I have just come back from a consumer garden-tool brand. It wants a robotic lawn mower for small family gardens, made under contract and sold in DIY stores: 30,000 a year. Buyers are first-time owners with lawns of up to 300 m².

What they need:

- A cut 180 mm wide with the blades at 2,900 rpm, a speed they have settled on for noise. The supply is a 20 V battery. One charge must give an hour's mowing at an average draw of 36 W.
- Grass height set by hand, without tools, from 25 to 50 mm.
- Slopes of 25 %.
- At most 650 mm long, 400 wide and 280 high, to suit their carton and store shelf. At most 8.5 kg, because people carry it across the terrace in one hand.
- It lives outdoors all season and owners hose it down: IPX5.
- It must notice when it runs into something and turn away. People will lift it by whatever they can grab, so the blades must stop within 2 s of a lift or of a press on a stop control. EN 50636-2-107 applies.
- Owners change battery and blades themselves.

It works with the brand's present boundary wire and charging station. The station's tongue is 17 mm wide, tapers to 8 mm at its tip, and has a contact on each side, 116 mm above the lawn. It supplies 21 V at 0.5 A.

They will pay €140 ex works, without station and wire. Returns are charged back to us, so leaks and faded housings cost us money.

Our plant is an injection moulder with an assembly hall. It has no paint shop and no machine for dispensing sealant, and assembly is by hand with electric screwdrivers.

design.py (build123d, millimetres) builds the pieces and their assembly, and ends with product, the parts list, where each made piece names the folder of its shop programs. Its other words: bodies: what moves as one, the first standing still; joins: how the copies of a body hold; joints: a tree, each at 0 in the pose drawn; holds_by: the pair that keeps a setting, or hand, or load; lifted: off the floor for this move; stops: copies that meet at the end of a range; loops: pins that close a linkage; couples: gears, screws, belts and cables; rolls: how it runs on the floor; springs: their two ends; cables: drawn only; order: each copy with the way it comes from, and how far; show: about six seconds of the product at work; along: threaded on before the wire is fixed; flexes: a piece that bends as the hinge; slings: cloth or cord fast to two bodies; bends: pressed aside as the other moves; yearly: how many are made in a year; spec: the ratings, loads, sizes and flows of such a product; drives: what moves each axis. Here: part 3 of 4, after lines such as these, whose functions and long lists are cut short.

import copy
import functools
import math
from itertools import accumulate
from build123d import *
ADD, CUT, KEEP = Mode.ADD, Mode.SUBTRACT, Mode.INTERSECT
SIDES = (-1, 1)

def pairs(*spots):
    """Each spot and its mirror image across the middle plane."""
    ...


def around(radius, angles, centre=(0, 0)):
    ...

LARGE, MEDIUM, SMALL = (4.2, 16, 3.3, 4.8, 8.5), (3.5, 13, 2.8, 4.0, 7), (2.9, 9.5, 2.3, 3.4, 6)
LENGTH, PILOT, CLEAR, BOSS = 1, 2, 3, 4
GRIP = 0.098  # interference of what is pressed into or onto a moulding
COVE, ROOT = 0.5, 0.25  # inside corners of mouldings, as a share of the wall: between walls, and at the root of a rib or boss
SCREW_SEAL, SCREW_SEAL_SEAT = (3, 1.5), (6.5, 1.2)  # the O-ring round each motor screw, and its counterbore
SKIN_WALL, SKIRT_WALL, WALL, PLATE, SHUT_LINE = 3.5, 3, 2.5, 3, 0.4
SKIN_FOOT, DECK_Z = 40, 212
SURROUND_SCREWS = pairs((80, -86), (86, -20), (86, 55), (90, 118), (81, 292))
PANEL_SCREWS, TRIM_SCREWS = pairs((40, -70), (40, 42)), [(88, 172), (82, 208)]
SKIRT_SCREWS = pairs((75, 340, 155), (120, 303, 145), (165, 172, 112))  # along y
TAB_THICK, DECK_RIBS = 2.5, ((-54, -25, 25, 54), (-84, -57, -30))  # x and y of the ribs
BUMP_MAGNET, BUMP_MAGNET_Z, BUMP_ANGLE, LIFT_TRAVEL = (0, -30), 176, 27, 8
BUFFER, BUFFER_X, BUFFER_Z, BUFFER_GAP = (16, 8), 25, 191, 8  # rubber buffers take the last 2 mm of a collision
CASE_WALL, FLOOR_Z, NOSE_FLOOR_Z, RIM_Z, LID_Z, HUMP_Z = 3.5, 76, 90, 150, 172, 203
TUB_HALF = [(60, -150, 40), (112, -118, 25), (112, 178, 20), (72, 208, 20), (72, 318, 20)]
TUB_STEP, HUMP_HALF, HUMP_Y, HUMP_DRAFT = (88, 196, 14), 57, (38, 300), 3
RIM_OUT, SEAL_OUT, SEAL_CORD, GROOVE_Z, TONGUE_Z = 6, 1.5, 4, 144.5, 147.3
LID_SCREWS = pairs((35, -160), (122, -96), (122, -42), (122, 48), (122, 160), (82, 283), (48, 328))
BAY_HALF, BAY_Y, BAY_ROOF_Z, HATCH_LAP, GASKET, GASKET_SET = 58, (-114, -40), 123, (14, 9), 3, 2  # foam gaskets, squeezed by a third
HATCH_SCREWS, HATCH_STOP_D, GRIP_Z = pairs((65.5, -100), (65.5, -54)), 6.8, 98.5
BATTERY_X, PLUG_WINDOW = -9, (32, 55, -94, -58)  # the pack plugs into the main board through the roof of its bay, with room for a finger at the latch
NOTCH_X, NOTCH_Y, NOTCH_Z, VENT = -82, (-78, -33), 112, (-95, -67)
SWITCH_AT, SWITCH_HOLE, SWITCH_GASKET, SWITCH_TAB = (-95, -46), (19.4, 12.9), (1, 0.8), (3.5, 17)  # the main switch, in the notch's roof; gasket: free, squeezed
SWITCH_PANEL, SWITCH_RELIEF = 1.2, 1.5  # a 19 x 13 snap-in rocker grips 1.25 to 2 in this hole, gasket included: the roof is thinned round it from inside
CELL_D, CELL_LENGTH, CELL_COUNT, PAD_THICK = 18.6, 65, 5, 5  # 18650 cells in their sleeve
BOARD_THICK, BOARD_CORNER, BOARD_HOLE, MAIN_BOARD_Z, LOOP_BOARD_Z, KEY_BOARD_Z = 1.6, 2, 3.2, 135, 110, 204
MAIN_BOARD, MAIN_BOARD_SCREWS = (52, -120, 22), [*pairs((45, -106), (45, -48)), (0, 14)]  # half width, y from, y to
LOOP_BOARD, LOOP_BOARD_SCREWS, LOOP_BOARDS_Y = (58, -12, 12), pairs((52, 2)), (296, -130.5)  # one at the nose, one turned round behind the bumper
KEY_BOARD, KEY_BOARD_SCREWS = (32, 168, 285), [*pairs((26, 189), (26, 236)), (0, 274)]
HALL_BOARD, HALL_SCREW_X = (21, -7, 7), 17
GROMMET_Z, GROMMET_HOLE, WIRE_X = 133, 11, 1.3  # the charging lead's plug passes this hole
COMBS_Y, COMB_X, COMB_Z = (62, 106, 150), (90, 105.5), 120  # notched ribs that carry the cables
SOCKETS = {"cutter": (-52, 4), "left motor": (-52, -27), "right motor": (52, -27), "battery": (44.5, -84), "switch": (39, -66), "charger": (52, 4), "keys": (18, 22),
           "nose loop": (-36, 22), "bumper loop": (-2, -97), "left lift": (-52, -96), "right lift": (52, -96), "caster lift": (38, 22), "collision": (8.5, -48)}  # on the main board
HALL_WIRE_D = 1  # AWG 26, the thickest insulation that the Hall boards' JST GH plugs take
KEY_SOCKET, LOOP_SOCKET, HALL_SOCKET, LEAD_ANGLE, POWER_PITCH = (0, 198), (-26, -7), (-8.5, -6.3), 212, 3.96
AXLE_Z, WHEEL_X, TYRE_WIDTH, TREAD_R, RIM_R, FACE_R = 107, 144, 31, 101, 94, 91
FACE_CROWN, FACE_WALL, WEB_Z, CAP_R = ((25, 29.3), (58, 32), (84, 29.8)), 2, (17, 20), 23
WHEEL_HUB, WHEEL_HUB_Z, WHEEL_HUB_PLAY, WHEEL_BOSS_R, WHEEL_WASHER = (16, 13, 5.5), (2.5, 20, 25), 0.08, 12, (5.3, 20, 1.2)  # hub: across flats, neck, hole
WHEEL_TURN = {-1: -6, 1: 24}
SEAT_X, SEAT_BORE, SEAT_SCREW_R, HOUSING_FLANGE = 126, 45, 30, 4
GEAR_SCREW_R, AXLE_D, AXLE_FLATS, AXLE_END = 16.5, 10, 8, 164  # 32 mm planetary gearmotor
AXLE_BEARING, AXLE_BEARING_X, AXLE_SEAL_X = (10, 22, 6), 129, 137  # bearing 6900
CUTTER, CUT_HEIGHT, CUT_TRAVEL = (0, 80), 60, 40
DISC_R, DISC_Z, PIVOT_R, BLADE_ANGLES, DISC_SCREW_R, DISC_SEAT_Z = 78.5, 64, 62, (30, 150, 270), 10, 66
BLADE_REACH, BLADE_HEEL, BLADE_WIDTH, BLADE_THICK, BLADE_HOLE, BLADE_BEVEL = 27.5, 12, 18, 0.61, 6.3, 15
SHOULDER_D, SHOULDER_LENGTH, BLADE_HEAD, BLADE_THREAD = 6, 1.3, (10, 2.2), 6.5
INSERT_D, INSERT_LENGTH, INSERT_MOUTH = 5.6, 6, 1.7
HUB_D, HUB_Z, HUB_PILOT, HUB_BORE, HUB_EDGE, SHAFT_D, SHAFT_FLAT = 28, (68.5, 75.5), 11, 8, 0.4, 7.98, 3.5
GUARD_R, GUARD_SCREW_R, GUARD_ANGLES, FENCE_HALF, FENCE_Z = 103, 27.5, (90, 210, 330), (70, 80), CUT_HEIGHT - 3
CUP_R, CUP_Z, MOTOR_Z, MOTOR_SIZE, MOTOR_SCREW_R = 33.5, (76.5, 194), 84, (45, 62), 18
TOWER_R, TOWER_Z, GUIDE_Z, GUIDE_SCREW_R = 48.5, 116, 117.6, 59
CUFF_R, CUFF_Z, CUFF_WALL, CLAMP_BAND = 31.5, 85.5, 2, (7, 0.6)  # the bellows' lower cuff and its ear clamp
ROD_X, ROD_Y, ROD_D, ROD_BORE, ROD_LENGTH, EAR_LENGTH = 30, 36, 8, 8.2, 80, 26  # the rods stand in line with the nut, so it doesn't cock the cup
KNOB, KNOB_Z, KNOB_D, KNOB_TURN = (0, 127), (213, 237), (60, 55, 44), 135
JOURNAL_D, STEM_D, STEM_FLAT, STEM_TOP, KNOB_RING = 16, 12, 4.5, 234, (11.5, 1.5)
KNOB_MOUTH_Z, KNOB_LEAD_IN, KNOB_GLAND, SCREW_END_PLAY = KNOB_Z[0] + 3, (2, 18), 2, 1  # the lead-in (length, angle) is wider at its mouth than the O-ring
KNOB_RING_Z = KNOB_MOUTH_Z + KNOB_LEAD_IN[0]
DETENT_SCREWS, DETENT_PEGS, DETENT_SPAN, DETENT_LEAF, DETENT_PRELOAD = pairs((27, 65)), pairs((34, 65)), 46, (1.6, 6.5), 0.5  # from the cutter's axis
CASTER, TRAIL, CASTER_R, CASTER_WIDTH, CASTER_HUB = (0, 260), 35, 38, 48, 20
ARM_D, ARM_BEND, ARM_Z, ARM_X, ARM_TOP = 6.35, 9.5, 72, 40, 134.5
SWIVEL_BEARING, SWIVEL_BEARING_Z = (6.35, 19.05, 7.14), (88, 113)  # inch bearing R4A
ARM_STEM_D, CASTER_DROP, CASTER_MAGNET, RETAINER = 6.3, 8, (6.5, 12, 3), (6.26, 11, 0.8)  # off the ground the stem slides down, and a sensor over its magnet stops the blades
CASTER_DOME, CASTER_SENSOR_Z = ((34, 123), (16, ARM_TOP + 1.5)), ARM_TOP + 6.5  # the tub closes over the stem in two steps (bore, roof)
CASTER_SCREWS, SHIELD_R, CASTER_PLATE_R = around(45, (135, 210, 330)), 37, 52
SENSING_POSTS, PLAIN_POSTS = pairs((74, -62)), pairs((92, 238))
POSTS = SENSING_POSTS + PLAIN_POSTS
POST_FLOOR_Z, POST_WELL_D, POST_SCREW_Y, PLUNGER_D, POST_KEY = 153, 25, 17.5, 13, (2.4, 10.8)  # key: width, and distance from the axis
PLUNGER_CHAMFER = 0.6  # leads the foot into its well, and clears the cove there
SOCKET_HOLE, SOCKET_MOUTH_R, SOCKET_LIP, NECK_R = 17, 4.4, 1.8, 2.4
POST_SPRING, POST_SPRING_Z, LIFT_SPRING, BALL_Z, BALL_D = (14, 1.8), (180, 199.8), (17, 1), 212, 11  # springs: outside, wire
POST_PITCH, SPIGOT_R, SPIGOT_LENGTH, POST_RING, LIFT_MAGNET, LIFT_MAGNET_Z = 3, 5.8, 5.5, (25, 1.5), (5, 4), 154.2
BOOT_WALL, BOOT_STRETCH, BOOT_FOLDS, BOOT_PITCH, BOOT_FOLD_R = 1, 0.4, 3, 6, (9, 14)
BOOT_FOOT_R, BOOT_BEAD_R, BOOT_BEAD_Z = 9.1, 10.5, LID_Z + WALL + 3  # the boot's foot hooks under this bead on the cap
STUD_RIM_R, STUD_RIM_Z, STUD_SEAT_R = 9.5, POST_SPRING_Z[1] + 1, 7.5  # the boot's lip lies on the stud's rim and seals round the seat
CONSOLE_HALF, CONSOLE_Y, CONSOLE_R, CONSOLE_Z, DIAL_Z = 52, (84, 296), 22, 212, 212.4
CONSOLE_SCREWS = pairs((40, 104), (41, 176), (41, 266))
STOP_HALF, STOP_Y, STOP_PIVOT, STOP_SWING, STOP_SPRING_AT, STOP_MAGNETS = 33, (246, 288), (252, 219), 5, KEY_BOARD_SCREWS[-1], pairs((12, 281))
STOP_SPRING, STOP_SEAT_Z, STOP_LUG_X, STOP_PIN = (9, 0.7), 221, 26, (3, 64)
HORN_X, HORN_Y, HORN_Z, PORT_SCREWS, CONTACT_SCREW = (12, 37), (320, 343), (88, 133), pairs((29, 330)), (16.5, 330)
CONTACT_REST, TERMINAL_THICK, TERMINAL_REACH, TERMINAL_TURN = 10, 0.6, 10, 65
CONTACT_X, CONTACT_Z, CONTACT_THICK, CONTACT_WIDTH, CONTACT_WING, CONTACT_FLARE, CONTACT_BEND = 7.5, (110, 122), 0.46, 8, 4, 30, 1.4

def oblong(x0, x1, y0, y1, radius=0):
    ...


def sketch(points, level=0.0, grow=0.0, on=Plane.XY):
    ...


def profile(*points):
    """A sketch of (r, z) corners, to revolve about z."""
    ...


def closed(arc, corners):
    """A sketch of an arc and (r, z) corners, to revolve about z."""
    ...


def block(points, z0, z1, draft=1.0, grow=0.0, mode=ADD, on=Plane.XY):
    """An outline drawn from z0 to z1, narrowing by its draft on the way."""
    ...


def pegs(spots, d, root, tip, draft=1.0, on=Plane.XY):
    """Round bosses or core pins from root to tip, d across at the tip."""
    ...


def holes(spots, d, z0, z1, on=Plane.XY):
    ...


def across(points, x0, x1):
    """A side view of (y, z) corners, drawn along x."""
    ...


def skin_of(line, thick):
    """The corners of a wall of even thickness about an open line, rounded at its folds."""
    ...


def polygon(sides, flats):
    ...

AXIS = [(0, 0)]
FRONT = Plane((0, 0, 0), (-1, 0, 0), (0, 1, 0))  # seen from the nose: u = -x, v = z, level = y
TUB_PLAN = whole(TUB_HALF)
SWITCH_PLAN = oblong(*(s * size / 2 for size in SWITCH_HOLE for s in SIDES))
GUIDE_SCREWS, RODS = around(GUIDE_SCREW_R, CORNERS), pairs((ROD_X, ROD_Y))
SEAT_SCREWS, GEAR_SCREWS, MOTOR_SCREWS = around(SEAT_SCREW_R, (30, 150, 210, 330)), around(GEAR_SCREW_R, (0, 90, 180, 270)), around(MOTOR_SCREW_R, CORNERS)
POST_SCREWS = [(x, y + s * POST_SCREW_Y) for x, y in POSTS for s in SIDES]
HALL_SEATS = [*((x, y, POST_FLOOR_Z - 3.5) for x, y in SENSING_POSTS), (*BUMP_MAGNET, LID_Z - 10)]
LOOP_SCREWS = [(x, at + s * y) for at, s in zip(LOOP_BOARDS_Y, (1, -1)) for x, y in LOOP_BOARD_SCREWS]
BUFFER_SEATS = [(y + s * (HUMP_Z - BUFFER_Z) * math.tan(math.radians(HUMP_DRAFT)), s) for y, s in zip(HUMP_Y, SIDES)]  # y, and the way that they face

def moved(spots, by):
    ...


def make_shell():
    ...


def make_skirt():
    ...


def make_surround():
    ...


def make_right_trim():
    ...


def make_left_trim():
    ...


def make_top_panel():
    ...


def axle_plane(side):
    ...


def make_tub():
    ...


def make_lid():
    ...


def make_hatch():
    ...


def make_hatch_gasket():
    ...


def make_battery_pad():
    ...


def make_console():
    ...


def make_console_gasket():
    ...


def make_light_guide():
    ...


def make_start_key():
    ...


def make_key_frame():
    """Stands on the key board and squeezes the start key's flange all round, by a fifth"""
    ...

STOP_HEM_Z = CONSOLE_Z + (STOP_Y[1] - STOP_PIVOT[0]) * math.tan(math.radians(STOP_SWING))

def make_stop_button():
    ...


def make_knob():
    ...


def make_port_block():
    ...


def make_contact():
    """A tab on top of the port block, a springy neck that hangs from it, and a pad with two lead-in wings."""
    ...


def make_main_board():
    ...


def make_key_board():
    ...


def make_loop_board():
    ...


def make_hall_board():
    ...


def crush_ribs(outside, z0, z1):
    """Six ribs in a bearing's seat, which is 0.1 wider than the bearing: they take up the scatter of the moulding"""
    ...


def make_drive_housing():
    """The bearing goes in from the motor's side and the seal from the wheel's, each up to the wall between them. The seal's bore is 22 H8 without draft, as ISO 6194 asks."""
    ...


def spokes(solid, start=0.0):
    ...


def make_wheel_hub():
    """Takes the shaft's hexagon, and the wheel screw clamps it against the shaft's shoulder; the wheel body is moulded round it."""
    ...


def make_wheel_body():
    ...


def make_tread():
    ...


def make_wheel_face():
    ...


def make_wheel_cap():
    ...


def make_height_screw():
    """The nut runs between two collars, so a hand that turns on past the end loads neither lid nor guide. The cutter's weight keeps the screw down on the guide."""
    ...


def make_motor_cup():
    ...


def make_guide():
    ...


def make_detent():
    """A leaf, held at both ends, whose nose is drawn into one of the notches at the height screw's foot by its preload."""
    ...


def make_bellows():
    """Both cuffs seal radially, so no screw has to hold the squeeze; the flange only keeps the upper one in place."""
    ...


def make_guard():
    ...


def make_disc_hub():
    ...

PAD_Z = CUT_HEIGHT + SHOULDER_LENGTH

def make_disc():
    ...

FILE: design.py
BLADE_PLAN = [(-BLADE_HEEL, -4, 1), (-BLADE_HEEL + 6, -BLADE_WIDTH / 2, 1), (BLADE_REACH, -BLADE_WIDTH / 2, 0.5), (BLADE_REACH, BLADE_WIDTH / 2, 0.5), (-BLADE_HEEL + 6, BLADE_WIDTH / 2, 1), (-BLADE_HEEL, 4, 1)]


def make_blade():
    run, half = 1 / math.tan(math.radians(BLADE_BEVEL)), BLADE_WIDTH / 2
    with BuildPart() as blade:
        extrude(sketch(BLADE_PLAN), BLADE_THICK)
        for s in SIDES:
            add(across([(s * half, 0.05), (s * (half - run), 1.05), (s * (half + 1), 1.05), (s * (half + 1), 0.05)], -BLADE_HEEL - 1, BLADE_REACH + 1), mode=CUT)
        holes(AXIS, BLADE_HOLE, 0, BLADE_THICK)
    return blade.part


BLADE_SCREW = [(0, BLADE_HEAD[1]), (BLADE_HEAD[0] / 2 - 1, BLADE_HEAD[1]), (BLADE_HEAD[0] / 2, BLADE_HEAD[1] - 1), (BLADE_HEAD[0] / 2, 0), (SHOULDER_D / 2, 0), (SHOULDER_D / 2, -SHOULDER_LENGTH)]
BLADE_SOCKET, BLADE_BLANK = (2.5, 1.8), 3.55  # socket: across flats, depth; the M4 thread is rolled on the blank
THREAD_START, THREAD_END = -SHOULDER_LENGTH - 0.9, -SHOULDER_LENGTH - BLADE_THREAD


def make_blade_screw():
    with BuildPart() as screw:
        revolve(profile(*BLADE_SCREW, (BLADE_BLANK / 2, -SHOULDER_LENGTH), (BLADE_BLANK / 2, THREAD_START), (2, THREAD_START), (2, THREAD_END), (0, THREAD_END)), Axis.Z)
        extrude(sketch(around(BLADE_SOCKET[0] / math.sqrt(3), range(0, 360, 60)), BLADE_HEAD[1]), -BLADE_SOCKET[1], mode=CUT)
    return screw.part


# ---- Caster, about its swivel
ARM_PATH = [(0, 0, ARM_TOP), (0, 0, ARM_Z), (ARM_X, 0, ARM_Z), (ARM_X, TRAIL, CASTER_R), (-CASTER_WIDTH / 2, TRAIL, CASTER_R)]


def make_caster_arm():
    with BuildPart() as arm:
        with BuildLine() as path:
            FilletPolyline(*ARM_PATH, radius=ARM_BEND)
        with BuildSketch(Plane.XY.offset(ARM_TOP)):
            Circle(ARM_D / 2)
        sweep(path=path.line)
        revolve(profile(*oblong(ARM_STEM_D / 2, ARM_D, SWIVEL_BEARING_Z[0], ARM_TOP)), Axis.Z, mode=CUT)
        chamfer([e for f in arm.faces().filter_by(GeomType.PLANE).sort_by(SortBy.AREA)[-2:] for e in f.edges()], 0.5)
    return arm.part


def make_caster_housing():
    (low, high), (_, outside, width), top = SWIVEL_BEARING_Z, SWIVEL_BEARING, NOSE_FLOOR_Z
    seat, under, root = outside / 2 + 0.05, top - PLATE, ROOT * PLATE
    with BuildPart() as housing:
        revolve(profile((seat + 0.5, under), (38, under, root), (38.2, under - 6), (40, under - 6), (40.3, under, root), (CASTER_PLATE_R - 2.2, under, root), (CASTER_PLATE_R - 2, under - 4), (CASTER_PLATE_R - 0.1, under - 4),
                        (CASTER_PLATE_R, top), (12.8, top, COVE * PLATE), (12.5, high + width), (seat + 0.5, high + width), (seat, high + width - 0.5), (seat, high), (8.1, high), (8.3, low + width), (seat, low + width), (seat, under + 0.5)), Axis.Z)
        add(crush_ribs(outside, low + width, low) + crush_ribs(outside, high, high + width - 0.6))
        holes(CASTER_SCREWS, MEDIUM[CLEAR], under, top)
    return housing.part


def make_caster_shield():
    low, top, bore = ARM_Z + 7, SWIVEL_BEARING_Z[0], ARM_D / 2 - 0.03  # pressed on, so that it drops with the stem
    with BuildPart() as shield:
        revolve(profile((4.6, low), (SHIELD_R, low), (SHIELD_R - 0.04, low + WALL), (5.6, low + WALL), (5.2, top), (bore, top), (bore, low + WALL + 0.5)), Axis.Z)
        for x in (14, 26):  # two forks that sit on the arm and carry the weight
            block(oblong(x - 1.5, x + 1.5, -6.5, 6.5), low, ARM_Z - 3)
        add(across([(-ARM_D / 2 - 0.3, ARM_Z - 4), (ARM_D / 2 + 0.3, ARM_Z - 4), (ARM_D / 2 + 0.05, ARM_Z + ARM_D / 2, 3), (-ARM_D / 2 - 0.05, ARM_Z + ARM_D / 2, 3)], 10, 30), mode=CUT)
    return shield.part


def make_caster_half():
    side, bore = CASTER_WIDTH / 2, ARM_D / 2 + 0.15
    with BuildPart() as half:
        revolve(profile((bore + 0.2, 0), (bore + 2.4, 0), (bore + 2.7, CASTER_HUB - WALL), (11, CASTER_HUB - WALL), (15, side - WALL), (CASTER_R - 2.9, side - 4, 7.5), (CASTER_R - WALL, 0), (CASTER_R, 0),
                        (CASTER_R - 0.4, side - 1.7, 10), (14, side, 2), (10, CASTER_HUB), (bore, CASTER_HUB)), Axis.Z)
        rib = Solid.make_loft([sketch(oblong(bore + 1.5, CASTER_R - 2, -w, w), z).outer_wire() for z, w in ((3, 0.55), (side, 0.8))], True)
        rib &= turned((0, 0), (CASTER_R - 1.5, 0), (CASTER_R - 1.7, side - 3, 8.5), (14.5, side - 1), (10.5, CASTER_HUB - 1), (0, CASTER_HUB - 1))
        add(spokes(rib))
        for turn, drop, play, mode in ((-85, -1.2, 0, ADD), (92, 1.4, 0.1, CUT)):  # a tongue on one side of the rim and its rebate on the other locate the halves for welding
            step = profile(*oblong(CASTER_R - WALL - 5 * play, CASTER_R - WALL / 2 + play, *sorted((0, drop))))
            add(Solid.revolve(step, 170 + 60 * play, Axis.Z).rotate(Axis.Z, turn), mode=mode)
    return half.part


# ---- Shell posts, about their axis
COIL_R, COIL_Z = (POST_SPRING[0] - POST_SPRING[1]) / 2, POST_SPRING_Z[0] + POST_SPRING[1] / 2
POST_TURNS = (POST_SPRING_Z[1] - POST_SPRING_Z[0] - POST_SPRING[1]) / POST_PITCH
PLUNGER_BORE = [(0, LIFT_MAGNET_Z), ((LIFT_MAGNET[0] - GRIP) / 2, LIFT_MAGNET_Z), ((LIFT_MAGNET[0] - GRIP) / 2, LIFT_MAGNET_Z + 4), (2.6, LIFT_MAGNET_Z + 5), (2.9, POST_SPRING_Z[0] + SPIGOT_LENGTH)]


def wound(wire, radius, z, turns):
    """Round wire along the post spring's helix, from +x at z."""
    path = Edge.make_helix(POST_PITCH, POST_PITCH * turns, radius, (0, 0, z))
    return Solid.sweep(Face(Wire.make_circle(wire / 2, Plane(path @ 0, z_dir=path % 0))), Wire([path]), is_frenet=True)


def spigot(low):
    """A round thread of two turns, onto which the post spring screws; the coils are wound 0.3 under its root, and tighten if they are turned back."""
    first = math.floor((low - COIL_Z) / POST_PITCH) - 1
    with BuildPart() as thread:
        add(pegs(AXIS, 2 * SPIGOT_R, low - 8, low + 16, 0)[0].rotate(Axis.Z, 40))
        for k in range(first, first + 5):
            add(wound(POST_SPRING[1] + 0.2, COIL_R + 0.13, COIL_Z + k * POST_PITCH, 1), mode=CUT)
        add(pegs(AXIS, 20, low, low + SPIGOT_LENGTH, 0), mode=KEEP)
    return thread.part


def make_plunger():
    low, top, r, foot = POST_FLOOR_Z, POST_SPRING_Z[0], PLUNGER_D / 2, POST_WELL_D / 2 - 0.3
    with BuildPart() as plunger:
        revolve(profile((0, low), (foot - PLUNGER_CHAMFER, low), (foot + 0.05, low + PLUNGER_CHAMFER), (foot, low + 3), (r + 0.05, low + 3), (r - 0.2, top), (0, top)), Axis.Z)
        block(oblong(-8, 8, POST_WELL_D / 2 - 1.2, 15), low, low + 3, -1, mode=CUT)  # a flat keeps the gate's scar off the wall of the well
        block(oblong(-POST_KEY[0] / 2 - 0.25, POST_KEY[0] / 2 + 0.25, -15, 0.3 - POST_KEY[1]), low, low + 3, -1, mode=CUT)
        add(spigot(top))
        revolve(profile(*PLUNGER_BORE, (0, PLUNGER_BORE[-1][1])), Axis.Z, mode=CUT)
    return plunger.part


def make_post_cap():
    top, stop_z, bore = LID_Z + WALL, POST_FLOOR_Z + 3 + LIFT_TRAVEL, PLUNGER_D / 2 + 0.2
    with BuildPart() as cap:
        revolve(profile((bore, LID_Z), (10.2, LID_Z), (10.3, stop_z), (POST_WELL_D / 2 - 0.3, stop_z), (POST_WELL_D / 2 - 0.05, LID_Z), (15, LID_Z), (14.9, top), (9.6, top),
                        (9.6, BOOT_BEAD_Z), (BOOT_BEAD_R, BOOT_BEAD_Z), (BOOT_BEAD_R, BOOT_BEAD_Z + 0.5), (9.5, top + 5), (bore - 0.1, top + 5)), Axis.Z)
        for s in SIDES:
            block(oblong(-4.5, 4.5, s * POST_SCREW_Y - 6 + s * -1.5, s * POST_SCREW_Y + 6 + s * -1.5, 3), LID_Z, top, 2)
        holes([(0, s * POST_SCREW_Y) for s in SIDES], SMALL[CLEAR], LID_Z, top)
    return cap.part


def ball_arc(radius, neck):
    """Over the stud's ball from its neck to its top."""
    return Edge.make_three_point_arc((neck, 0, BALL_Z - math.sqrt(radius ** 2 - neck ** 2)), (radius, 0, BALL_Z), (0, 0, BALL_Z + radius))


STUD_BORE = [(0, BALL_Z + 2.5), (0.9, BALL_Z + 2), (1.1, POST_SPRING_Z[1] + 3), (2.8, POST_SPRING_Z[1] - SPIGOT_LENGTH)]


def make_ball_stud():
    low = POST_SPRING_Z[1]
    with BuildPart() as stud:
        revolve(closed(ball_arc(BALL_D / 2, NECK_R), [(0, low), (STUD_RIM_R, low), (STUD_RIM_R, STUD_RIM_Z), (STUD_SEAT_R, STUD_RIM_Z), (STUD_SEAT_R, low + 2), (3.6, low + 2.6)]), Axis.Z)
        add(spigot(low - SPIGOT_LENGTH))
        revolve(profile(*STUD_BORE, (0, STUD_BORE[-1][1])), Axis.Z, mode=CUT)
    return stud.part


def make_socket():
    """Hard rubber, 85 Shore A. The deck backs its mouth, and the ball keeps its lip from folding: each holds about 100 N, twice the chassis's weight."""
    under, r, top = DECK_Z - SKIN_WALL, SOCKET_HOLE / 2, BALL_Z + BALL_D / 2 + 2
    with BuildPart() as socket:
        revolve(closed(ball_arc(BALL_D / 2, SOCKET_MOUTH_R), [(0, top), (4.4, top - 1), (r - 0.8, DECK_Z + 3.4), (r + SOCKET_LIP, DECK_Z + 1), (r + SOCKET_LIP, DECK_Z), (r, DECK_Z), (r, under),
                                                              (r + 2.5, under), (r + 2.5, under - 2), (6.6, under - 2)]), Axis.Z)
    return socket.part


def boot_folds():
    """The middle line of the boot's wall, from the cap to the stud."""
    (inner, outer), half = BOOT_FOLD_R, BOOT_WALL / 2
    start, foot, neck, lip = BOOT_BEAD_Z + 1, BOOT_BEAD_R - BOOT_STRETCH + half, STUD_RIM_R - BOOT_STRETCH + half, STUD_RIM_Z + half
    line = [(foot, BOOT_BEAD_Z), (foot, start)]
    for z in (start + k * BOOT_PITCH for k in range(BOOT_FOLDS)):
        line += [(outer, z + 1), (outer, z + BOOT_PITCH / 2), (inner, z + BOOT_PITCH / 2 + 1), (inner, z + BOOT_PITCH)]
    return [*line[:-2], (neck, line[-1][1] - 1), (neck, lip), (STUD_SEAT_R - BOOT_STRETCH, lip)]


def make_post_boot():
    """Both ends are hooked and stretched on, so that the folds open when the shell is lifted."""
    with BuildPart() as boot:
        revolve(profile(*skin_of(boot_folds(), BOOT_WALL)), Axis.Z)
        revolve(profile(*oblong(BOOT_FOOT_R, BOOT_BEAD_R - BOOT_STRETCH + BOOT_WALL, LID_Z + WALL, BOOT_BEAD_Z)), Axis.Z)
    return boot.part


def coil(size, length):
    with BuildPart() as spring:
        revolve(profile(*oblong(size[0] / 2 - size[1], size[0] / 2, 0, length)), Axis.Z)
    return spring.part


LIFT_SPRING_LENGTH, STOP_SPRING_LENGTH = LID_Z - POST_FLOOR_Z - 3, STOP_SEAT_Z + 1 - CONSOLE_Z


def make_lift_spring():
    return coil(LIFT_SPRING, LIFT_SPRING_LENGTH)


def make_post_spring():
    with BuildPart() as spring:
        add(wound(POST_SPRING[1], COIL_R, COIL_Z, POST_TURNS))
    return spring.part


def make_stop_spring():
    return coil(STOP_SPRING, STOP_SPRING_LENGTH)


# ---- Bought parts
def turned(*points):
    with BuildPart() as part:
        revolve(profile(*points), Axis.Z)
    return part.part


def ring(bore, outside, height):
    return turned(*oblong(bore / 2, outside / 2, 0, height))


def tapping_screw(kind):
    d, length = kind[:2]
    with BuildPart() as screw:
        revolve(profile((0, -length), (0.1 * d, -length), (d / 2, 0.8 * d - length), (d / 2, 0), (0.95 * d, 0), (0.95 * d, 0.48 * d), (0.62 * d, 0.83 * d), (0, 0.83 * d)), Axis.Z)
        extrude(sketch(polygon(6, 0.75 * d), 0.35 * d), d, mode=CUT)
    return screw.part


def button_screw(d, length):
    head = {3: 5.7, 4: 7.6, 5: 9.5}[d] / 2  # ISO 7380
    with BuildPart() as screw:
        revolve(profile((0, -length), (0.39 * d, -length), (d / 2, 0.12 * d - length), (d / 2, 0), (head, 0), (head, 0.1 * d), (0.75 * head, 0.36 * d), (0.42 * d, 0.55 * d), (0, 0.55 * d)), Axis.Z)
        extrude(sketch(polygon(6, d / 2 + 0.5), 0.2 * d), d, mode=CUT)
    return screw.part


def set_screw(d, length):
    with BuildPart() as screw:
        revolve(profile((0, -length), (0.39 * d, -length), (d / 2, 0.12 * d - length), (d / 2, 0), (0, 0)), Axis.Z)
        extrude(sketch(polygon(6, d / 2)), -0.6 * d, mode=CUT)
    return screw.part


def dowel(d, length):
    return turned((0, 0), (0.4 * d, 0), (d / 2, 0.1 * d), (d / 2, length - 0.1 * d), (0.4 * d, length), (0, length))


def magnet(d, height):
    return turned((0, 0), (d / 2 - 0.15, 0), (d / 2, 0.2), (d / 2, height - 0.2), (d / 2 - 0.15, height), (0, height))


def o_ring(bore, cord):
    with BuildPart() as part:
        Torus((bore + cord) / 2, cord / 2)
    return part.part


def lip_seal(bore, outside, width):
    return turned((bore / 2 - 0.15, 0.8), (bore / 2 + 1.4, 0.4), (bore / 2 + 1.6, width - 1.2), (outside / 2 - 1.2, width - 1.2), (outside / 2 - 1.2, 0), (outside / 2 + 0.15, 0), (outside / 2 + 0.15, width), (bore / 2 + 0.5, width))


def bearing_rings(size, ball=0.0):
    bore, outside, width = size
    split = (bore + 0.32 * (outside - bore)) / 2

    def race(r):
        row = [(r, (width - ball) / 2), (r + ball / 2, width / 2), (r, (width + ball) / 2)]
        return [(r, 0), *(row if ball else ()), (r, width)]
    return turned((bore / 2, width), (bore / 2, 0), *race(split)), turned((outside / 2, width), (outside / 2, 0), *race(split + 0.03))


def make_gearmotor():
    """Flange, three planetary stages, brushless motor and Hall sensor cap."""
    with BuildPart() as case:
        revolve(profile((0, SEAT_X - 100), (16, SEAT_X - 100), (17.5, SEAT_X - 98), (17.5, SEAT_X - 92), (18, SEAT_X - 92), (18, SEAT_X - 48), (16, SEAT_X - 48), (16, SEAT_X - 7), (20, SEAT_X - 7), (20, SEAT_X - 0.3), (19.7, SEAT_X),
                        (9.4, SEAT_X), (9.4, SEAT_X + 2), (AXLE_D / 2 + 0.02, SEAT_X + 2), (AXLE_D / 2 + 0.02, SEAT_X - 18), (0, SEAT_X - 18)), Axis.Z)
        holes(GEAR_SCREWS, 3, SEAT_X, SEAT_X - 6)
    return case.part


def make_gearmotor_shaft():
    with BuildPart() as shaft:
        add(pegs(AXIS, AXLE_D, SEAT_X - 18, WHEEL_X + 2.5, 0))
        extrude(sketch(polygon(6, AXLE_FLATS), WHEEL_X + 2.5), AXLE_END - WHEEL_X - 2.5)
        holes(AXIS, 5, AXLE_END, AXLE_END - 14)
    return shaft.part


def make_cutter_motor():
    r, top = MOTOR_SIZE[0] / 2, MOTOR_Z + MOTOR_SIZE[1]
    with BuildPart() as motor:
        revolve(profile((SHAFT_D / 2 + 0.02, MOTOR_Z - 1), (7.9, MOTOR_Z - 1), (7.9, MOTOR_Z), (r, MOTOR_Z), (r, top - 9), (r - 1, top - 9), (r - 1, top, 3), (0, top), (0, top - 12), (SHAFT_D / 2 + 0.02, top - 12)), Axis.Z)
        holes(MOTOR_SCREWS, 3, MOTOR_Z, MOTOR_Z + 6)
    return motor.part


def make_cutter_rotor():
    """The flat for the hub's set screw stops short of the end, so the hub can't slide off."""
    top, middle = MOTOR_Z + MOTOR_SIZE[1] - 12, sum(HUB_Z) / 2
    with BuildPart() as shaft:
        revolve(profile((0, DISC_SEAT_Z), (SHAFT_D / 2 - 0.4, DISC_SEAT_Z), (SHAFT_D / 2, DISC_SEAT_Z + 0.4), (SHAFT_D / 2, top), (0, top)), Axis.Z)
        block(oblong(-4, 4, SHAFT_FLAT, 5), middle - 2.2, middle + 2.2, 0, mode=CUT)
    return shaft.part


def make_battery():
    """Five sleeved cells side by side, with the protection board across their ends."""
    half, pitch = CELL_LENGTH / 2, CELL_D - 0.2
    with BuildPart() as pack:
        add(pegs([((k - 2) * pitch, 0) for k in range(CELL_COUNT)], CELL_D, -half - 2.5, half - 1, 0, FRONT))
        block(oblong(-2 * pitch, 2 * pitch, -half - 2.5, half), -7, 7, 0)
        block(oblong(-2 * pitch - 5, 2 * pitch + 5, half - 1, half + 2.5), -8, 8, 0)
    return pack.part


def make_cord_seal():
    path = sketch(TUB_PLAN, GROOVE_Z + SEAL_CORD / 2, SEAL_OUT).outer_wire()
    with BuildPart() as seal:
        with BuildSketch(Plane(path @ 0, z_dir=path % 0)):
            Circle(SEAL_CORD / 2)
        sweep(path=path)
    return seal.part


def make_insert():
    return turned((2.1, 0), (2.1, -INSERT_MOUTH), (2, -INSERT_MOUTH), (2, -INSERT_LENGTH), (INSERT_D / 2, -INSERT_LENGTH), (INSERT_D / 2, 0))


def make_grommet():
    """Its two holes are drawn as the wires stretch them."""
    r, half = GROMMET_HOLE / 2, CASE_WALL / 2
    with BuildPart() as grommet:
        revolve(profile((0, -half - 1.5), (r + 2, -half - 1.5), (r + 2, -half), (r + 0.65, -half), (r + 0.65, half), (r + 1.2, half), (r - 0.6, half + 2.5), (0, half + 2.5)), Axis.Z)
        holes(pairs((WIRE_X, 0)), 1.7, -5, 5)
    return grommet.part

def make_main_switch():
    """Bezel and booted rocker over z = 0; body, two snap arms and two 4.8 mm tabs under it."""
    (length, width), grip, (tab_x, tab_z) = (size / 2 - 0.1 for size in SWITCH_HOLE), SWITCH_PANEL + SWITCH_GASKET[1], SWITCH_TAB
    with BuildPart() as switch:
        extrude(sketch(oblong(-length - 1.5, length + 1.5, -width - 1.5, width + 1.5, 1)), 2)
        extrude(sketch([(-8.3, 2), (8.3, 2), (8.3, 5, 0.5), (0, 3.4, 8), (-8.3, 3, 0.5)], on=Plane.XZ), 5, both=True)
        extrude(sketch(oblong(-length, length, -width, width)), -11)
        for s in SIDES:
            extrude(sketch([(s * length, -grip), (s * (length + 0.5), -grip), (s * length, -grip - 3)], on=Plane.XZ), 3, both=True)
            block(oblong(*sorted((s * (length - 1.8), s * (length - 0.8))), -width, width), -0.5, -9.5, 0, mode=CUT)
            block(oblong(s * tab_x - 0.4, s * tab_x + 0.4, -2.4, 2.4), -11, -tab_z, 0)
    return switch.part


def make_switch_gasket():
    with BuildPart() as gasket:
        extrude(sketch(SWITCH_PLAN, grow=1.4), SWITCH_GASKET[0])
        extrude(sketch(SWITCH_PLAN, grow=-0.1), SWITCH_GASKET[0], mode=CUT)
    return gasket.part


def make_ring_terminal():
    """The barrel and its sealing sleeve point along -y."""
    with BuildPart() as terminal:
        add(pegs(AXIS, 5.5, 0, TERMINAL_THICK, 0))
        block(oblong(-1.4, 1.4, -5, 0), 0, TERMINAL_THICK, 0)
        add(pegs([(0, 1.55)], 3, -4, -TERMINAL_REACH, 0, FRONT))
        holes(AXIS, 3.2, 0, TERMINAL_THICK)
    return terminal.part


def make_ear_clamp():
    """Drawn closed, a fifth of its wall into the cuff."""
    (width, thick), r = CLAMP_BAND, CUFF_R + 0.8 * CUFF_WALL
    with BuildPart() as clamp:
        extrude(sketch(oblong(r, r + 3.6, -3.5, 3.5, 1)), width)
        extrude(sketch(oblong(r + thick, r + 3.6 - thick, thick - 3.5, 3.5 - thick, 0.4)), width, mode=CUT)
        revolve(profile(*oblong(r, r + thick, 0, width)), Axis.Z)
    return clamp.part


def rubber_foot(d, height):
    return turned((0, 0), (0, -height), (0.42 * d, -height), (d / 2, 0))


def make_breather():
    return turned((0, 0), (7, 0), (7, 0.3), (0, 0.3))


# ---- Where the copies stand
def down(x, y, z):
    """A screw driven downward, its head on z."""
    return Pos(x, y, z)


def up(x, y, z):
    return Pos(x, y, z) * Rot(180, 0, 0)


AT_CUTTER, AT_CASTER, AT_KNOB = Pos(*CUTTER), Pos(*CASTER), Pos(*KNOB)
AXLES = [axle_plane(s).location for s in SIDES]
SHAFTS = [axle * Rot(0, 0, WHEEL_TURN[s]) for axle, s in zip(AXLES, SIDES)]
WHEELS = [shaft * Pos(0, 0, WHEEL_X) for shaft in SHAFTS]
PIVOTS = moved(around(PIVOT_R, BLADE_ANGLES), CUTTER)
CASTER_AXLE = [Pos(0, CASTER[1] + TRAIL, CASTER_R) * Rot(0, 90, 0) * Rot(flip, 0, 0) * Rot(0, 0, flip) for flip in (0, 180)]
BAY_MIDDLE, WHEEL_WASHER_X, SQUEEZE = sum(BAY_Y) / 2, AXLE_END + 3 + FACE_WALL, (GASKET - GASKET_SET) / 2
LOOP_BOARDS = [Pos(0, y, LOOP_BOARD_Z) * Rot(0, 0, turn) for y, turn in zip(LOOP_BOARDS_Y, (0, 180))]
TERMINALS = [Pos(x, y, HORN_Z[1] + CONTACT_THICK) * Rot(0, 0, -math.copysign(TERMINAL_TURN, x)) for x, y in pairs(CONTACT_SCREW)]
BUFFERS = [Pos(s * BUFFER_X, y, BUFFER_Z) * Rot(way * (90 + HUMP_DRAFT), 0, 0) for y, way in BUFFER_SEATS for s in SIDES]
RETAINER_Z = SWIVEL_BEARING_Z[1] + SWIVEL_BEARING[2] + CASTER_DROP
GROMMET_Y = TUB_HALF[-1][1] - CASE_WALL / 2 - (RIM_Z - GROMMET_Z) * math.tan(math.radians(1.5))

if __name__ == "__main__":
    large, medium, small = tapping_screw(LARGE), tapping_screw(MEDIUM), tapping_screw(SMALL)
    m3, m4, m5 = button_screw(3, 12), button_screw(4, 8), button_screw(5, 16)
    m3_short, washer, caster_washer, retainer = button_screw(3, 8), ring(*WHEEL_WASHER), ring(6.4, 12, 1.6), ring(*RETAINER)
    (axle_inner, axle_outer), (swivel_inner, swivel_outer) = bearing_rings(AXLE_BEARING), bearing_rings(SWIVEL_BEARING, 3.5)
    gearmotor, shaft, housing, axle_seal, housing_ring = make_gearmotor(), make_gearmotor_shaft(), make_drive_housing(), lip_seal(*AXLE_BEARING), o_ring(45, 2)
    wheel, tread, face, cap, blade, blade_screw = make_wheel_body(), make_tread(), make_wheel_face(), make_wheel_cap(), make_blade(), make_blade_screw()
    plunger, post_cap, stud, socket, boot = make_plunger(), make_post_cap(), make_ball_stud(), make_socket(), make_post_boot()
    lift_spring, post_spring, lift_magnet, hall_board = make_lift_spring(), make_post_spring(), magnet(*LIFT_MAGNET), make_hall_board()
    half, contact, rod, insert = make_caster_half(), make_contact(), dowel(ROD_D, ROD_LENGTH), make_insert()
    screw_seal, post_ring, stop_magnet = o_ring(*SCREW_SEAL), o_ring(*POST_RING), magnet(6, 3)
    hub, loop_board, terminal, buffer = make_wheel_hub(), make_loop_board(), make_ring_terminal(), rubber_foot(*BUFFER)
    assembly = Compound(children=[
        Pos() * make_tub(),  # Tub-1
        Pos() * make_lid(),  # Lid-1
        Pos() * make_cord_seal(),  # Cord seal-1
        *[down(x, y, RIM_Z + PLATE) * large for x, y in LID_SCREWS],  # Lid screw
        Pos(*VENT, NOTCH_Z + CASE_WALL) * make_breather(),  # Breather-1
        up(*SWITCH_AT, NOTCH_Z - SWITCH_GASKET[1]) * make_main_switch(),  # Main switch-1
        Pos(*SWITCH_AT, NOTCH_Z - sum(SWITCH_GASKET) / 2) * make_switch_gasket(),  # Switch gasket-1
        *[place * buffer for place in BUFFERS],  # Buffer
        Pos(0, GROMMET_Y, GROMMET_Z) * Rot(88.5, 0, 0) * make_grommet(),  # Grommet-1
        Pos() * make_hatch(),  # Hatch-1
        Pos(0, 0, FLOOR_Z + PLATE - SQUEEZE) * make_hatch_gasket(),  # Hatch gasket-1
        *[up(x, y, FLOOR_Z) * medium for x, y in HATCH_SCREWS],  # Hatch screw
        Pos(BATTERY_X, BAY_MIDDLE, BAY_ROOF_Z - CELL_D / 2) * make_battery(),  # Battery-1
        Pos(0, BAY_MIDDLE - 3, GRIP_Z + WALL) * make_battery_pad(),  # Battery pad-1
        Pos(0, 0, MAIN_BOARD_Z) * make_main_board(),  # Main board-1
        *[place * loop_board for place in LOOP_BOARDS],  # Loop sensor board
        Pos(0, 0, KEY_BOARD_Z) * make_key_board(),  # Key board-1
        *[Pos(*seat) * Rot(0, 180, 0) * hall_board for seat in HALL_SEATS],  # Hall sensor board
        Pos(*CASTER, CASTER_SENSOR_Z) * hall_board,  # Hall sensor board-4
        *[down(x, y, MAIN_BOARD_Z + BOARD_THICK) * small for x, y in MAIN_BOARD_SCREWS],  # Main board screw
        *[down(x, y, LOOP_BOARD_Z + BOARD_THICK) * small for x, y in LOOP_SCREWS],  # Loop board screw
        *[up(x, y, KEY_BOARD_Z) * small for x, y in KEY_BOARD_SCREWS],  # Key board screw
        *[up(x + s * HALL_SCREW_X, y, z - BOARD_THICK) * small for x, y, z in HALL_SEATS for s in SIDES],  # Hall board screw
        *[AT_CASTER * down(s * HALL_SCREW_X, 0, CASTER_SENSOR_Z + BOARD_THICK) * small for s in SIDES],  # Hall board screw
        Pos() * make_port_block(),  # Port block-1
        *[Pos(0, CONTACT_SCREW[1]) * Rot(0, 0, turn) * contact for turn in (180, 0)],  # Charging contact
        *[place * terminal for place in TERMINALS],  # Ring terminal
        *[down(x, y, HORN_Z[1] + CONTACT_THICK + TERMINAL_THICK) * small for x, y in pairs(CONTACT_SCREW)],  # Contact screw
        *[up(x, y, HORN_Z[1] - WALL) * medium for x, y in PORT_SCREWS],  # Port screw
        Pos() * make_console(),  # Console-1
        Pos(0, 0, HUMP_Z - SQUEEZE) * make_console_gasket(),  # Console gasket-1
        *[up(x, y, HUMP_Z - CASE_WALL) * small for x, y in CONSOLE_SCREWS],  # Console screw
        Pos() * make_light_guide(),  # Light guide-1
        Pos() * make_start_key(),  # Start key-1
        Pos() * make_key_frame(),  # Key frame-1
        Pos() * make_stop_button(),  # Stop button-1
        Pos(-STOP_PIN[1] / 2, *STOP_PIVOT) * Rot(0, 90, 0) * dowel(*STOP_PIN),  # Stop pin-1
        Pos(*STOP_SPRING_AT, CONSOLE_Z) * make_stop_spring(),  # Stop spring-1
        *[Pos(x, y, STOP_HEM_Z) * stop_magnet for x, y in STOP_MAGNETS],  # Stop magnet
        *[axle * housing for axle in AXLES],  # Drive housing
        *[axle * gearmotor for axle in AXLES],  # Gearmotor
        *[place * shaft for place in SHAFTS],  # Gearmotor shaft
        *[axle * Pos(0, 0, AXLE_BEARING_X) * axle_outer for axle in AXLES],  # Axle bearing outer ring
        *[axle * Pos(0, 0, AXLE_BEARING_X) * axle_inner for axle in AXLES],  # Axle bearing inner ring
        *[axle * Pos(0, 0, AXLE_SEAL_X) * axle_seal for axle in AXLES],  # Axle seal
        *[axle * Pos(0, 0, SEAT_X - 1.35) * housing_ring for axle in AXLES],  # Housing O-ring
        *[axle * Pos(x, y, SEAT_X + HOUSING_FLANGE) * m3_short for axle in AXLES for x, y in GEAR_SCREWS],  # Gearmotor screw
        *[axle * Pos(x, y, SEAT_X + SCREW_SEAL_SEAT[1] / 2) * screw_seal for axle in AXLES for x, y in GEAR_SCREWS],  # Screw seal
        *[axle * Pos(x, y, SEAT_X + HOUSING_FLANGE) * large for axle in AXLES for x, y in SEAT_SCREWS],  # Housing screw
        *[place * hub for place in WHEELS],  # Wheel hub
        *[place * wheel for place in WHEELS],  # Wheel body
        *[place * tread for place in WHEELS],  # Tread
        *[place * face for place in WHEELS],  # Wheel face
        *[place * cap for place in WHEELS],  # Wheel cap
        *[axle * Pos(0, 0, WHEEL_WASHER_X) * washer for axle in AXLES],  # Wheel washer
        *[axle * Pos(0, 0, WHEEL_WASHER_X + WHEEL_WASHER[2]) * m5 for axle in AXLES],  # Wheel screw
        AT_CUTTER * make_guide(),  # Cutter guide-1
        *[AT_CUTTER * down(x, y, GUIDE_Z + PLATE) * large for x, y in GUIDE_SCREWS],  # Guide screw
        *[AT_CUTTER * Pos(x, y, GUIDE_Z + 2) * rod for x, y in RODS],  # Guide rod
        AT_CUTTER * make_detent(),  # Detent leaf-1
        *[AT_CUTTER * down(x, y, GUIDE_Z + PLATE + 2) * small for x, y in DETENT_SCREWS],  # Detent screw
        AT_CUTTER * make_bellows(),  # Bellows-1
        AT_CUTTER * Pos(0, 0, CUP_Z[0] + 0.3) * make_ear_clamp(),  # Bellows clamp-1
        AT_KNOB * make_height_screw(),  # Height screw-1
        AT_KNOB * Pos(0, 0, CONSOLE_Z - 3.85) * o_ring(JOURNAL_D, 2),  # Height screw O-ring-1
        AT_KNOB * Pos(0, 0, KNOB_RING_Z + KNOB_GLAND / 2) * o_ring(*KNOB_RING),  # Knob O-ring-1
        AT_KNOB * make_knob(),  # Height knob-1
        AT_CUTTER * make_motor_cup(),  # Motor cup-1
        AT_CUTTER * make_cutter_motor(),  # Cutter motor-1
        AT_CUTTER * make_cutter_rotor(),  # Cutter motor shaft-1
        AT_CUTTER * up(0, 0, MOTOR_Z - 1) * lip_seal(SHAFT_D, 16, 4),  # Cutter seal-1
        *[AT_CUTTER * up(x, y, CUP_Z[0]) * m3 for x, y in MOTOR_SCREWS],  # Cutter motor screw
        *[AT_CUTTER * Pos(x, y, MOTOR_Z - SCREW_SEAL_SEAT[1] / 2) * screw_seal for x, y in MOTOR_SCREWS],  # Screw seal
        AT_CUTTER * make_guard(),  # Guard-1
        *[AT_CUTTER * up(x, y, CUP_Z[0] - WALL) * small for x, y in around(GUARD_SCREW_R, GUARD_ANGLES)],  # Guard screw
        AT_CUTTER * make_disc_hub(),  # Disc hub-1
        AT_CUTTER * Pos(0, SHAFT_FLAT + 10, sum(HUB_Z) / 2) * Rot(-90, 0, 0) * set_screw(4, 10),  # Hub screw-1
        AT_CUTTER * make_disc(),  # Cutting disc-1
        *[AT_CUTTER * up(x, y, DISC_SEAT_Z) * m4 for x, y in around(DISC_SCREW_R, BLADE_ANGLES)],  # Disc screw
        *[up(x, y, PAD_Z) * insert for x, y in PIVOTS],  # Blade insert
        *[Pos(x, y, CUT_HEIGHT) * Rot(0, 0, angle) * blade for (x, y), angle in zip(PIVOTS, BLADE_ANGLES)],  # Blade
        *[up(x, y, CUT_HEIGHT) * blade_screw for x, y in PIVOTS],  # Blade screw
        AT_CASTER * make_caster_housing(),  # Caster housing-1
        *[AT_CASTER * up(x, y, NOSE_FLOOR_Z - PLATE) * medium for x, y in CASTER_SCREWS],  # Caster screw
        *[Pos(*CASTER, z) * swivel_outer for z in SWIVEL_BEARING_Z],  # Swivel bearing outer ring
        *[Pos(*CASTER, z) * swivel_inner for z in SWIVEL_BEARING_Z],  # Swivel bearing inner ring
        AT_CASTER * make_caster_arm(),  # Caster arm-1
        AT_CASTER * make_caster_shield(),  # Caster shield-1
        Pos(*CASTER, RETAINER_Z) * retainer,  # Retainer-1
        *[place * Pos(0, 0, CASTER_HUB + 1.9) * retainer for place in CASTER_AXLE],  # Retainer
        Pos(*CASTER, RETAINER_Z + RETAINER[2]) * ring(*CASTER_MAGNET),  # Caster magnet-1
        Pos(*CASTER, RETAINER_Z + RETAINER[2] + CASTER_MAGNET[2]) * retainer,  # Retainer-4
        *[place * Pos(0, 0, CASTER_HUB + 0.3) * caster_washer for place in CASTER_AXLE],  # Caster washer
        *[place * half for place in CASTER_AXLE],  # Caster wheel half
        *[Pos(x, y) * plunger for x, y in POSTS],  # Plunger
        *[Pos(x, y, LIFT_MAGNET_Z) * lift_magnet for x, y in SENSING_POSTS],  # Lift magnet
        *[Pos(x, y, POST_FLOOR_Z + 3) * lift_spring for x, y in POSTS],  # Lift spring
        *[Pos(x, y, LID_Z - 1) * post_ring for x, y in POSTS],  # Post O-ring
        *[Pos(x, y) * post_cap for x, y in POSTS],  # Post cap
        *[down(x, y, LID_Z + WALL) * small for x, y in POST_SCREWS],  # Post screw
        *[Pos(x, y) * post_spring for x, y in POSTS],  # Post spring
        *[Pos(x, y) * stud for x, y in POSTS],  # Ball stud
        *[Pos(x, y) * boot for x, y in POSTS],  # Post boot
        *[Pos(x, y) * socket for x, y in POSTS],  # Socket
        Pos() * make_shell(),  # Shell-1
        Pos() * make_skirt(),  # Skirt-1
        Pos() * make_surround(),  # Top surround-1
        Pos() * make_top_panel(),  # Top panel-1
        Pos() * make_right_trim(),  # Right trim-1
        Pos() * make_left_trim(),  # Left trim-1
        Pos(*BUMP_MAGNET, BUMP_MAGNET_Z) * magnet(10, 5),  # Collision magnet-1
        *[up(x, y, DECK_Z - SKIN_WALL) * small for x, y in SURROUND_SCREWS + PANEL_SCREWS + pairs(*TRIM_SCREWS)],  # Top screw
        *[Pos(x, y - TAB_THICK, z) * Rot(90, 0, 0) * small for x, y, z in SKIRT_SCREWS],  # Skirt screw
    ])


def made(name, material, finish, **more):
    return {name: {"folder": name.lower().replace(" ", "_"), "material": material, "finish": finish, **more}}


def bought(what, *names, **more):
    return {name: {"bought": what, **more} for name in names}


def copies(name, count, first=1):
    return [f"{name}-{k}" for k in range(first, first + count)]


def put(names, way, travel, **more):
    return {"put": [names] if isinstance(names, str) else names, "from": list(way), "travel": travel, **more}


def tapped(spots, d, pitch, z0, z1):
    return [{"male": False, "d": d, "pitch": pitch, "from": [x, y, z0], "to": [x, y, z1]} for x, y in spots]


ABOVE, BELOW, AHEAD, BEHIND = (0, 0, 1), (0, 0, -1), (0, 1, 0), (0, -1, 0)
DARK, GREY, RED, BLACK = "#3b3b3d plastic", "#b4b6b8 plastic", "#d8142c plastic", "#1c1c1e plastic"
GEAR_UNIT = "brushless gear motor 18 V 15 W with Hall encoder, 32 mm planetary gearbox 169:1, 4.5 N m"
CUTTER_UNIT = "brushless motor 18 V 45 W, 2900 rpm, 0.15 N m, with Hall encoder"
EACH_POST, BOTH, HALL_WIRES = range(1, len(POSTS) + 1), (1, 2), (("red", -2), ("white", 0), ("black", 2))


def drive_steps(k, s):
    out, into = (s, 0, 0), (-s, 0, 0)
    return [{"group": f"drive {k}", "steps": [
        {"put": [f"Drive housing-{k}"]}, put(copies("Screw seal", 4, 4 * k - 3), into, 15),
        put([f"Axle bearing outer ring-{k}", f"Axle bearing inner ring-{k}"], into, 25), put([f"Gearmotor-{k}", f"Gearmotor shaft-{k}"], into, 50),
        put(copies("Gearmotor screw", 4, 4 * k - 3), out, 45), put(f"Axle seal-{k}", out, 35), put(f"Housing O-ring-{k}", into, 105)]},
        put(f"@drive {k}", out, 110), put(copies("Housing screw", 4, 4 * k - 3), out, 45)]


def wheel_steps(k, s):
    out = (s, 0, 0)
    # The wheel body is injected round the hub, and the tread round the body
    return [{"group": f"wheel {k}", "steps": [
        {"put": [f"Wheel hub-{k}"]}, put(f"Wheel body-{k}", out, 30), put(f"Tread-{k}", out, 35, in_place="poured"), put(f"Wheel face-{k}", out, 20)]},
            put(f"@wheel {k}", out, 40), put(f"Wheel washer-{k}", out, 15), put(f"Wheel screw-{k}", out, 25), put(f"Wheel cap-{k}", out, 12)]


ORDER = [
    {"put": ["Tub-1"]}, put("Breather-1", ABOVE, 50), put("Grommet-1", AHEAD, 25),
    {"group": "switch", "steps": [{"put": ["Main switch-1"]}, put("Switch gasket-1", ABOVE, 20)]}, put("@switch", BELOW, 60), *drive_steps(1, -1), *drive_steps(2, 1),
    put("Bellows-1", ABOVE, 80), put("Cutter guide-1", ABOVE, 50), put(copies("Guide screw", 4), ABOVE, 50), put(copies("Guide rod", 2), ABOVE, 40),
    put("Detent leaf-1", ABOVE, 50), put(copies("Detent screw", 2), ABOVE, 50),
    {"group": "cutter", "steps": [
        {"put": ["Motor cup-1"]}, put("Cutter seal-1", ABOVE, 120), put(copies("Screw seal", 4, 9), ABOVE, 120),
        put(["Cutter motor-1", "Cutter motor shaft-1"], ABOVE, 135), put(copies("Cutter motor screw", 4), BELOW, 25),
        put("Disc hub-1", BELOW, 15), put("Hub screw-1", AHEAD, 15), put("Height screw-1", AHEAD, 30)]},
    put("@cutter", ABOVE, 140), put("Bellows clamp-1", BELOW, 25),
    put(copies("Loop sensor board", 2), ABOVE, 50), put(copies("Loop board screw", 4), ABOVE, 55), put("Main board-1", ABOVE, 40), put(copies("Main board screw", 5), ABOVE, 40),
    put("Hall sensor board-4", ABOVE, 20), put(copies("Hall board screw", 2, 7), ABOVE, 25),
    {"group": "port", "steps": [{"put": ["Port block-1"]}, put(copies("Charging contact", 2), ABOVE, 30), put(copies("Ring terminal", 2), ABOVE, 10),
                                put(copies("Contact screw", 2), ABOVE, 15)]},
    put("@port", BELOW, 60), put(copies("Port screw", 2), BELOW, 75), put("Cord seal-1", ABOVE, 100),
    {"group": "console", "steps": [
        {"put": ["Console-1"]}, put("Light guide-1", BELOW, 15), put("Start key-1", BELOW, 35), put("Key frame-1", BELOW, 25), put("Key board-1", BELOW, 15), put(copies("Key board screw", 5), BELOW, 15),
        put("Height screw O-ring-1", BELOW, 10), put("Stop spring-1", ABOVE, 20),
        {"group": "button", "steps": [{"put": ["Stop button-1"]}, put(copies("Stop magnet", 2), BELOW, 10)]}, put("@button", ABOVE, 25), put("Stop pin-1", (1, 0, 0), 90)]},
    {"group": "lid", "steps": [
        {"put": ["Lid-1"]}, put("Console gasket-1", ABOVE, 15), put("@console", ABOVE, 20), put(copies("Console screw", 6), BELOW, 70),
        put(copies("Hall sensor board", 3), BELOW, 25), put(copies("Hall board screw", 6), BELOW, 30),
        put(copies("Plunger", 4), ABOVE, 90), put(copies("Lift magnet", 2), ABOVE, 90), put(copies("Lift spring", 4), ABOVE, 90),
        put(copies("Post O-ring", 4), ABOVE, 80), put(copies("Post cap", 4), ABOVE, 80), put(copies("Post screw", 8), ABOVE, 80),
        *(put(f"{name}-{k}", ABOVE, 3 * POST_PITCH, lead=POST_PITCH, at=[x, y, LID_Z]) for name in ("Post spring", "Ball stud") for k, (x, y) in enumerate(POSTS, 1)),
        put(copies("Post boot", 4), ABOVE, 65), put(copies("Buffer", 2), BEHIND, 15), put(copies("Buffer", 2, 3), AHEAD, 15)]},
    put("@lid", ABOVE, 100), put(copies("Lid screw", len(LID_SCREWS)), ABOVE, 100), put("Knob O-ring-1", ABOVE, 30), put("Height knob-1", ABOVE, 30),
    put("Battery-1", BELOW, 70), {"group": "hatch", "steps": [{"put": ["Hatch-1"]}, put("Hatch gasket-1", ABOVE, 30), put("Battery pad-1", ABOVE, 10)]},
    put("@hatch", BELOW, 45), put(copies("Hatch screw", 4), BELOW, 30), put("Guard-1", BELOW, 25), put(copies("Guard screw", 3), BELOW, 30),
    {"group": "disc", "steps": [{"put": ["Cutting disc-1"]}, put(copies("Blade insert", 3), BELOW, 12), put(copies("Blade", 3), BELOW, 8), put(copies("Blade screw", 3), BELOW, 14)]},
    put("@disc", BELOW, 20), put(copies("Disc screw", 3), BELOW, 25),
    {"group": "caster wheel", "steps": [{"put": ["Caster wheel half-1"]}, put("Caster wheel half-2", (-1, 0, 0), 15)]},
    {"group": "caster bearing", "steps": [
        {"put": ["Caster housing-1"]}, put(["Swivel bearing outer ring-1", "Swivel bearing inner ring-1"], BELOW, 20), put(["Swivel bearing outer ring-2", "Swivel bearing inner ring-2"], ABOVE, 15)]},
    {"group": "caster", "steps": [
        {"put": ["Caster arm-1"]}, put("Retainer-2", (-1, 0, 0), 55), put("Caster washer-1", (-1, 0, 0), 55), put("@caster wheel", (-1, 0, 0), 60), put("Caster washer-2", (-1, 0, 0), 12),
        put("Retainer-3", (-1, 0, 0), 10), put("Caster shield-1", ABOVE, 70), put("@caster bearing", ABOVE, 60), put("Retainer-1", ABOVE, 12),
        put("Caster magnet-1", ABOVE, 12), put("Retainer-4", ABOVE, 12)]},
    put("@caster", BELOW, 80), put(copies("Caster screw", 3), BELOW, 110), *wheel_steps(1, -1), *wheel_steps(2, 1),
    {"group": "shell", "steps": [
        {"put": ["Shell-1"]}, put(copies("Socket", 4), BELOW, 180), put("Collision magnet-1", BELOW, 140), put("Top surround-1", ABOVE, 50), put(["Right trim-1", "Left trim-1"], ABOVE, 45),
        put("Top panel-1", ABOVE, 45), put(copies("Top screw", 18), BELOW, 175), put("Skirt-1", AHEAD, 80), put(copies("Skirt screw", 6), BEHIND, 15)]},
    put("@shell", ABOVE, 200)]


def run(d, corners, body="chassis"):
    """The points and headings of a cable laid through corners, which it rounds at a little over three diameters."""
    corners = [Vector(p) for p in corners]
    ways = [(b - a).normalized() for a, b in zip(corners, corners[1:])]
    spots = [(corners[0], ways[0])]
    for p, a, b in zip(corners[1:], ways, ways[1:]):
        back = 3.15 * d * math.tan(math.radians(a.get_angle(b)) / 2)
        spots += [(p - a * back, a), (p + b * back, b)]
    spots.append((corners[-1], ways[-1]))
    return [[body, [round(v, 2) for v in p], [round(v, 3) for v in way]] for p, way in spots]


def cable(d, colour, corners, before=()):
    return {"d": d, "finish": f"{colour} rubber", "through": [*before, *run(d, corners)]}


def harness():
    top = MAIN_BOARD_Z + BOARD_THICK
    power, signal, lying = top + 4, top + 2.4, COMB_Z + 2.4
    at = {name: Vector(*spot, power if name in ("cutter", "left motor", "right motor", "battery") else signal) for name, spot in SOCKETS.items()}
    hall = [Vector(x - HALL_SOCKET[0], y + HALL_SOCKET[1], z - BOARD_THICK - 2.2) for x, y, z in HALL_SEATS]
    cables = []
    for k, colour in enumerate(("black", "yellow", "red"), -1):  # battery: minus, thermistor, plus; the loop lets the pack out of its bay before it is unplugged
        x, y, start = at["battery"].X + k * POWER_PITCH, at["battery"].Y, -62 + k * 2.2
        cables.append(cable(1.8, colour, [(BATTERY_X + 46, start, 117), (x + 4, start, 117), (x + 4, start, 103), (x, y, 103), (x, y, MAIN_BOARD_Z - 4)]))
    for s in SIDES:  # main switch: 1 mm2 each way, on push-on receptacles
        (x, y), tab, lane = (at["switch"].X, at["switch"].Y + s * POWER_PITCH / 2), SWITCH_AT[0] - s * SWITCH_TAB[0], SWITCH_AT[1] + 2 + 2 * s
        cables.append(cable(2.2, "red", [(x, y, power), (x, y, 162), (-36, lane, 162), (-56, lane, 147), (tab, lane, 147), (tab, SWITCH_AT[1], NOTCH_Z - SWITCH_GASKET[1] + SWITCH_TAB[1])]))
    for s, side, start in zip(SIDES, ("left", "right"), hall):
        motor, lift = at[f"{side} motor"], at[f"{side} lift"]
        cables.append(cable(4.2, "black", [(s * (SEAT_X - 100), 0, AXLE_Z), (s * 10, 0, AXLE_Z), (s * 10, motor.Y, AXLE_Z), (s * 70, motor.Y, AXLE_Z), (s * 70, motor.Y, power), motor]))
        for colour, pin in HALL_WIRES:  # the sensors' wires have loops, so that the lid lifts far enough to unplug them
            x, y = start.X + pin, lift.Y - s * pin
            cables.append(cable(HALL_WIRE_D, colour, [(x, start.Y, start.Z), (x, start.Y - 10, start.Z), (x, start.Y - 10, 97), (x, y, 97), (x, y, signal), (lift.X, y, signal)]))
    for colour, pin in HALL_WIRES:
        (x, y, z), end = hall[2] + (pin, 0, 0), at["collision"] + (pin, 0, 2)
        cables.append(cable(HALL_WIRE_D, colour, [(x, y, z), (x, y - 65, z), (x, y - 65, z - 8), (x, end.Y, z - 8), end]))
    (near,), (far,) = (around(r, [LEAD_ANGLE], CUTTER) for r in (8, 46))
    cables.append(cable(6, "black", [(-82, 28, power), (-82, at["cutter"].Y, power), at["cutter"]], run(6, [(*near, MOTOR_Z + MOTOR_SIZE[1]), (*near, 165), (*far, 165)], "carrier")))
    cables.append(cable(4.2, "grey", [at["keys"], at["keys"] + (0, 21, 0), (93, 43, lying), (93, 168, lying), (*KEY_SOCKET, 165), (*KEY_SOCKET, KEY_BOARD_Z - 6)]))
    nose, bumper = ((place * Pos(*LOOP_SOCKET, BOARD_THICK + 5)).position for place in LOOP_BOARDS)
    cables.append(cable(3.2, "grey", [at["nose loop"], at["nose loop"] + (0, 14, 0), (-97.5, 36, lying), (-97.5, 170, lying), (nose.X, 235, 131), (nose.X, nose.Y, 131), nose]))
    cables.append(cable(3.2, "grey", [at["bumper loop"] + (0, 0, 2), (*SOCKETS["bumper loop"], 163), (bumper.X, bumper.Y, 163), bumper]))
    caster = Vector(*CASTER, CASTER_SENSOR_Z + BOARD_THICK + 2.2) + (*HALL_SOCKET, 0)
    cables.append(cable(3.2, "grey", [at["caster lift"], at["caster lift"] + (0, 14, 0), (97.5, 36, lying), (97.5, 170, lying), caster - (0, 18, 0), caster]))
    for s, colour, terminal in zip(SIDES, ("black", "red"), TERMINALS):  # the charging lead comes made up with plug, grommet and ring terminals
        x, y, end = 102.4 + s * 1.1, at["charger"].Y - s * 1.25, (terminal * Pos(0, -TERMINAL_REACH, 1.55)).position
        cables.append(cable(1.7, colour, [(at["charger"].X - 4, y, signal), (x, y, signal), (x, 25, signal), (x, 50, lying), (x, 170 + s, lying), (30 + s * 1.2, 250 + s, GROMMET_Z),
                                          (30 + s * 1.2, 280 + s, GROMMET_Z), (s * WIRE_X, 302 + s, GROMMET_Z), (s * WIRE_X, 323, GROMMET_Z), end]))
    return cables


product = {
    "name": "Robotic lawn mower",
    "yearly": 30000,
